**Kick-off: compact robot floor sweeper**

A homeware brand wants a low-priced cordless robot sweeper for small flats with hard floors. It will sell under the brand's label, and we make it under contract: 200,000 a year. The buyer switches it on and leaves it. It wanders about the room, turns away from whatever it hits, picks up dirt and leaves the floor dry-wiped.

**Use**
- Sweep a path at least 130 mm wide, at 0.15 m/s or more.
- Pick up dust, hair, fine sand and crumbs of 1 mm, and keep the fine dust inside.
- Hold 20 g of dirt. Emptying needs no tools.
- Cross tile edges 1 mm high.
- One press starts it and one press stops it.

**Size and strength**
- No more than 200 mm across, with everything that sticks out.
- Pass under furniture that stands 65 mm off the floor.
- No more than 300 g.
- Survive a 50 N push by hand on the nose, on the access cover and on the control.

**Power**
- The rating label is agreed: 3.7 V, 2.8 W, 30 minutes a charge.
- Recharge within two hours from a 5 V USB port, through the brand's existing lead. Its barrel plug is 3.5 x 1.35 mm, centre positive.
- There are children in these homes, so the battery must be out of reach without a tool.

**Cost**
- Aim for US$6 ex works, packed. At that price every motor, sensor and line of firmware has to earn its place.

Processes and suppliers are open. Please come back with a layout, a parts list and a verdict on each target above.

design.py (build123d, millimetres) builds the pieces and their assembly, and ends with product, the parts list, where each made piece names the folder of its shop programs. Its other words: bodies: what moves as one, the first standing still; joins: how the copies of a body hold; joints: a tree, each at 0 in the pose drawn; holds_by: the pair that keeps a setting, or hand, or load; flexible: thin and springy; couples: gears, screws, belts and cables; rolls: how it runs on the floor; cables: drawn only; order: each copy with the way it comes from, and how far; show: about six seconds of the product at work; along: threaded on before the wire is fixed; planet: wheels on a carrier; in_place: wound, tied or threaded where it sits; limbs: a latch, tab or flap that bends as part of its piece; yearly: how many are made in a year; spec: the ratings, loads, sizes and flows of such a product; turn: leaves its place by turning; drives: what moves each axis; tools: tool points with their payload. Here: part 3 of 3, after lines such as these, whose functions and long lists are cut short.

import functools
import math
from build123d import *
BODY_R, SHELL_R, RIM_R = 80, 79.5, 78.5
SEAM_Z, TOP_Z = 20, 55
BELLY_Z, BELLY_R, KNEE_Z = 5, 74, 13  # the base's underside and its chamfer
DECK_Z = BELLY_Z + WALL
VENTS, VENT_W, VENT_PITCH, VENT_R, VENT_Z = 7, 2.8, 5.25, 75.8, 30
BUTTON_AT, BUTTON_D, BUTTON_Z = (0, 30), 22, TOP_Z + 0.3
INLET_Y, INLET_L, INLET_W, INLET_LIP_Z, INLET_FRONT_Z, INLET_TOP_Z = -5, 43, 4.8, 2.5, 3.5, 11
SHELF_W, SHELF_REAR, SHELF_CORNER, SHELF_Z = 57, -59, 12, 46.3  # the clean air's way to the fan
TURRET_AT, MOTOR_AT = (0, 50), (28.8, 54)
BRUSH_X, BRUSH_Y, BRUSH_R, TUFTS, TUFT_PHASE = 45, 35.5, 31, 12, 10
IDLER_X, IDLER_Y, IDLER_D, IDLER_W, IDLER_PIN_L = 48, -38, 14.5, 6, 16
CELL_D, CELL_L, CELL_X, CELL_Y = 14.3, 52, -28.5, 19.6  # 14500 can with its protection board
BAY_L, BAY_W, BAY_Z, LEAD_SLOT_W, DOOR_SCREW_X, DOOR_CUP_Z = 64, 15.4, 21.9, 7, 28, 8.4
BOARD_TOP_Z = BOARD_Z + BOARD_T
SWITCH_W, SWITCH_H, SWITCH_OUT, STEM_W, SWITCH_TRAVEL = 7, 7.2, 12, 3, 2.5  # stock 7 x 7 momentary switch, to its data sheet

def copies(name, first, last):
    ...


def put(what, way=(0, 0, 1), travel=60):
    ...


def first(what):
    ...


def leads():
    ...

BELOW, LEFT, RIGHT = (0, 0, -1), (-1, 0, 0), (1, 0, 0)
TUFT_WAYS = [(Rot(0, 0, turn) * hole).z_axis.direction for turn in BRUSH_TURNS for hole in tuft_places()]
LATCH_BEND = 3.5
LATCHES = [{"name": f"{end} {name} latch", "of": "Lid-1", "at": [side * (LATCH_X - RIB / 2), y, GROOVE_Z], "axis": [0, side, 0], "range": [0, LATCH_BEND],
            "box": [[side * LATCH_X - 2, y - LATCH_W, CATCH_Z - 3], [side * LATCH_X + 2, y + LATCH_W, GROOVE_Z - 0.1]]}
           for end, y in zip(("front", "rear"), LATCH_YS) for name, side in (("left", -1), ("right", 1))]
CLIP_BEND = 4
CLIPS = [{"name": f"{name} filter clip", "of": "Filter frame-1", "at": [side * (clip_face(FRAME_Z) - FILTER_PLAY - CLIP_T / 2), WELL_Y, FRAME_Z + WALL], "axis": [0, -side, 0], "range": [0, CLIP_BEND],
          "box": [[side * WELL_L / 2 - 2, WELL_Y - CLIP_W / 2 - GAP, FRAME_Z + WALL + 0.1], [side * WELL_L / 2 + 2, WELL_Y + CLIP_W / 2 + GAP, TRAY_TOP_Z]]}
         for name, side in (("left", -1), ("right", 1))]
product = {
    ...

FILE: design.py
    # Cell rail: 3.7 V from the protected cell (2 A) through its coupler (3 A) and a 1.1 A resettable fuse; 0.67 A running, about 1 A while starting, 1.75 A with one motor jammed.
    # Drive motor (plug 1) and fan motor (plug 2) lie in parallel on it, each behind a 0.5 A resettable fuse that trips on its 1.4 A at stall.
    # One 5.7 A transistor ramps both up in a third of a second; a flip-flop drives its gate, and each debounced press of the button toggles it.
    # A rail under 2.93 V, or a charging lead in the socket, holds the flip-flop clear and so cuts both; once that is over, the next press starts them.
    # Charge rail: 5 V 0.4 A from a USB lead, through the side socket, plug 3 and a reverse diode to a linear charger that bears 30 V. There is no sensor, brake or encoder.
    "cables": leads(),
    "order": [
        {"group": "drive motor", "steps": [{"put": ["Motor-1", "Motor shaft-1"]}, put("Capacitor-1", BELOW, 10), put("Motor pinion-1", travel=15)]},
        {"group": "turret shaft", "steps": [first("Turret shaft-1"), put("Bevel wheel-1", BELOW, 15)]},
        {"group": "pulley shaft", "steps": [first("Pulley shaft-1"), put("Second gear-1", BELOW, 25)]},
        {"group": "cover", "steps": [first("Gearbox cover-1"), put("Pulley pin-1", BELOW, 30), put("Geared pulley-2", travel=15)]},
        *[{"group": f"wheel {k}", "steps": [first(f"Wheel-{k}"), put(f"Tyre-{k}", RIGHT, 10)]} for k in (1, 2)],
        {"group": "axle", "steps": [first("Drive axle-1"), put("Bevel pinion-1", LEFT, 20), put("@wheel 1", RIGHT, 10), put("@wheel 2", LEFT, 10)]},
        {"group": "drive unit", "steps": [
            first("Gearbox plate-1"), put("Gear pin-1", travel=20), put("Turret-1", BELOW, 25), put("@turret shaft", BELOW, 40), put("Output gear-1", travel=20),
            put("@pulley shaft", travel=20), put("@drive motor", travel=40), put("First gear-1", travel=20), put("@cover", travel=30), put(["Screw-3", "Screw-4"], travel=15),
            put("Geared pulley-1", travel=15), put("@axle", BELOW, 20), put("Turret cap-1", BELOW, 15), put(["Screw-1", "Screw-2"], BELOW, 15)]},
        {"group": "fan", "steps": [{"put": ["Motor-2", "Motor shaft-2"]}, put("Capacitor-2", BELOW, 10), put("Fan plate-1", travel=20), put("Impeller-1", travel=15)]},
        {"group": "board", "steps": [first("Board-1"), put(["Switch-1", "Switch stem-1"], travel=10), put(copies("Header", 1, 3), travel=10)]},
        *[{"group": f"brush {b + 1}", "steps": [first(f"Brush hub-{b + 1}"), *[put(f"Tuft-{k + 1}", TUFT_WAYS[k], 8) for k in range(b * TUFTS, (b + 1) * TUFTS)]]} for b in (0, 1)],
        {"group": "filter", "steps": [first("Filter frame-1"), put("Filter cloth-1", BELOW, 10)]},
        {"group": "mop", "steps": [first("Mop tape-1"), put("Mop-1", BELOW, 10)]},
        first("Base-1"),
        put(["Idler-1", "Idler-2"], BELOW, 20),
        *[{"put": [f"Idler pin-{k}"], "path": [[-side * IDLER_PIN_L, 0, 0], [0, 0, 45]]} for k, side in ((1, 1), (2, -1))],
        put("Scraper-1", BELOW, 10),
        put(["Brush spindle-1", "Brush spindle-2"]),
        put("@drive unit"), put(copies("Screw", 5, 7), travel=30),
        {"put": ["Band-1", "Band-2"], "in_place": "wound"},  # endless, and stretched over the pulleys
        put("@fan"), put("Fan cover-1", travel=20), put(copies("Fan screw", 1, 3), travel=20),
        put("Charge socket-1", travel=30),
        put("@board", travel=30), put(["Screw-8", "Screw-9"], travel=20), put(copies("Plug", 1, 3), travel=15),
        put("Cell pad-1", BELOW, 25), put(["Cell socket-1", "Cell plug-1"], BELOW, 30), put("Cell-1", BELOW, 25),  # plugged outside the bay
        {"put": ["Cell door-1"], "turn": {"at": [-BAY_L / 2, CELL_Y, DECK_Z], "axis": [0, 1, 0], "angle": 8}, "path": [[1.8, 0, -0.25], [0, 0, -15]]},
        put("Screw-10", BELOW, 15),
        put("Button-1", travel=15), put("Shell-1"), put(copies("Case screw", 1, 6), BELOW, 50),
        put("@brush 1", BELOW, 15), put("@brush 2", BELOW, 15), put("@mop", BELOW, 10),
        put("Dust tray-1"), put("@filter", travel=20), put("Lid-1", travel=20),
    ],
    "show": [
        {"move": {"button": SWITCH_TRAVEL}, "seconds": 0.3},
        {"move": {"button": 0}, "seconds": 0.2},
        {"move": {"turret shaft": -720, "turret": 720, "impeller": 7200}, "seconds": 2, "steady": True},
        {"move": {"turret shaft": -1080, "impeller": 10800}, "seconds": 1, "steady": True},
        {"move": {"turret shaft": -1440, "turret": 1080, "impeller": 14400}, "seconds": 1, "steady": True},
        {"move": {"button": SWITCH_TRAVEL}, "seconds": 0.15},
        {"move": {"button": 0, **{latch["name"]: LATCH_BEND for latch in LATCHES}}, "seconds": 0.3},
        {"move": {"lid": 70}, "seconds": 0.7},
        {"move": {"tray": 50}, "seconds": 0.5},
        {"move": {clip["name"]: CLIP_BEND for clip in CLIPS}, "seconds": 0.1},
        {"move": {"filter": 16}, "seconds": 0.3},
    ],
    "spec": {
        "size": [2 * BODY_R, 2 * BODY_R, TOP_Z],
        "grams": 210,
        "volts": 3.7, "watts": 2.8, "run_hours": 0.5,
        "loads": [{"on": on, "newtons": 50, "way": list(BELOW), "at": at}  # a hand's push
                  for on, at in (("Shell-1", [*TURRET_AT, TOP_Z]), ("Lid-1", [0, SHELF_REAR / 2, TOP_Z]), ("Board-1", [*BUTTON_AT, BOARD_TOP_Z]))],
        "flows": [{"of": "air", "in": [0, INLET_Y, BELLY_Z], "out": [0, -RIM_R + 1, VENT_Z + 4]}],
    },
}
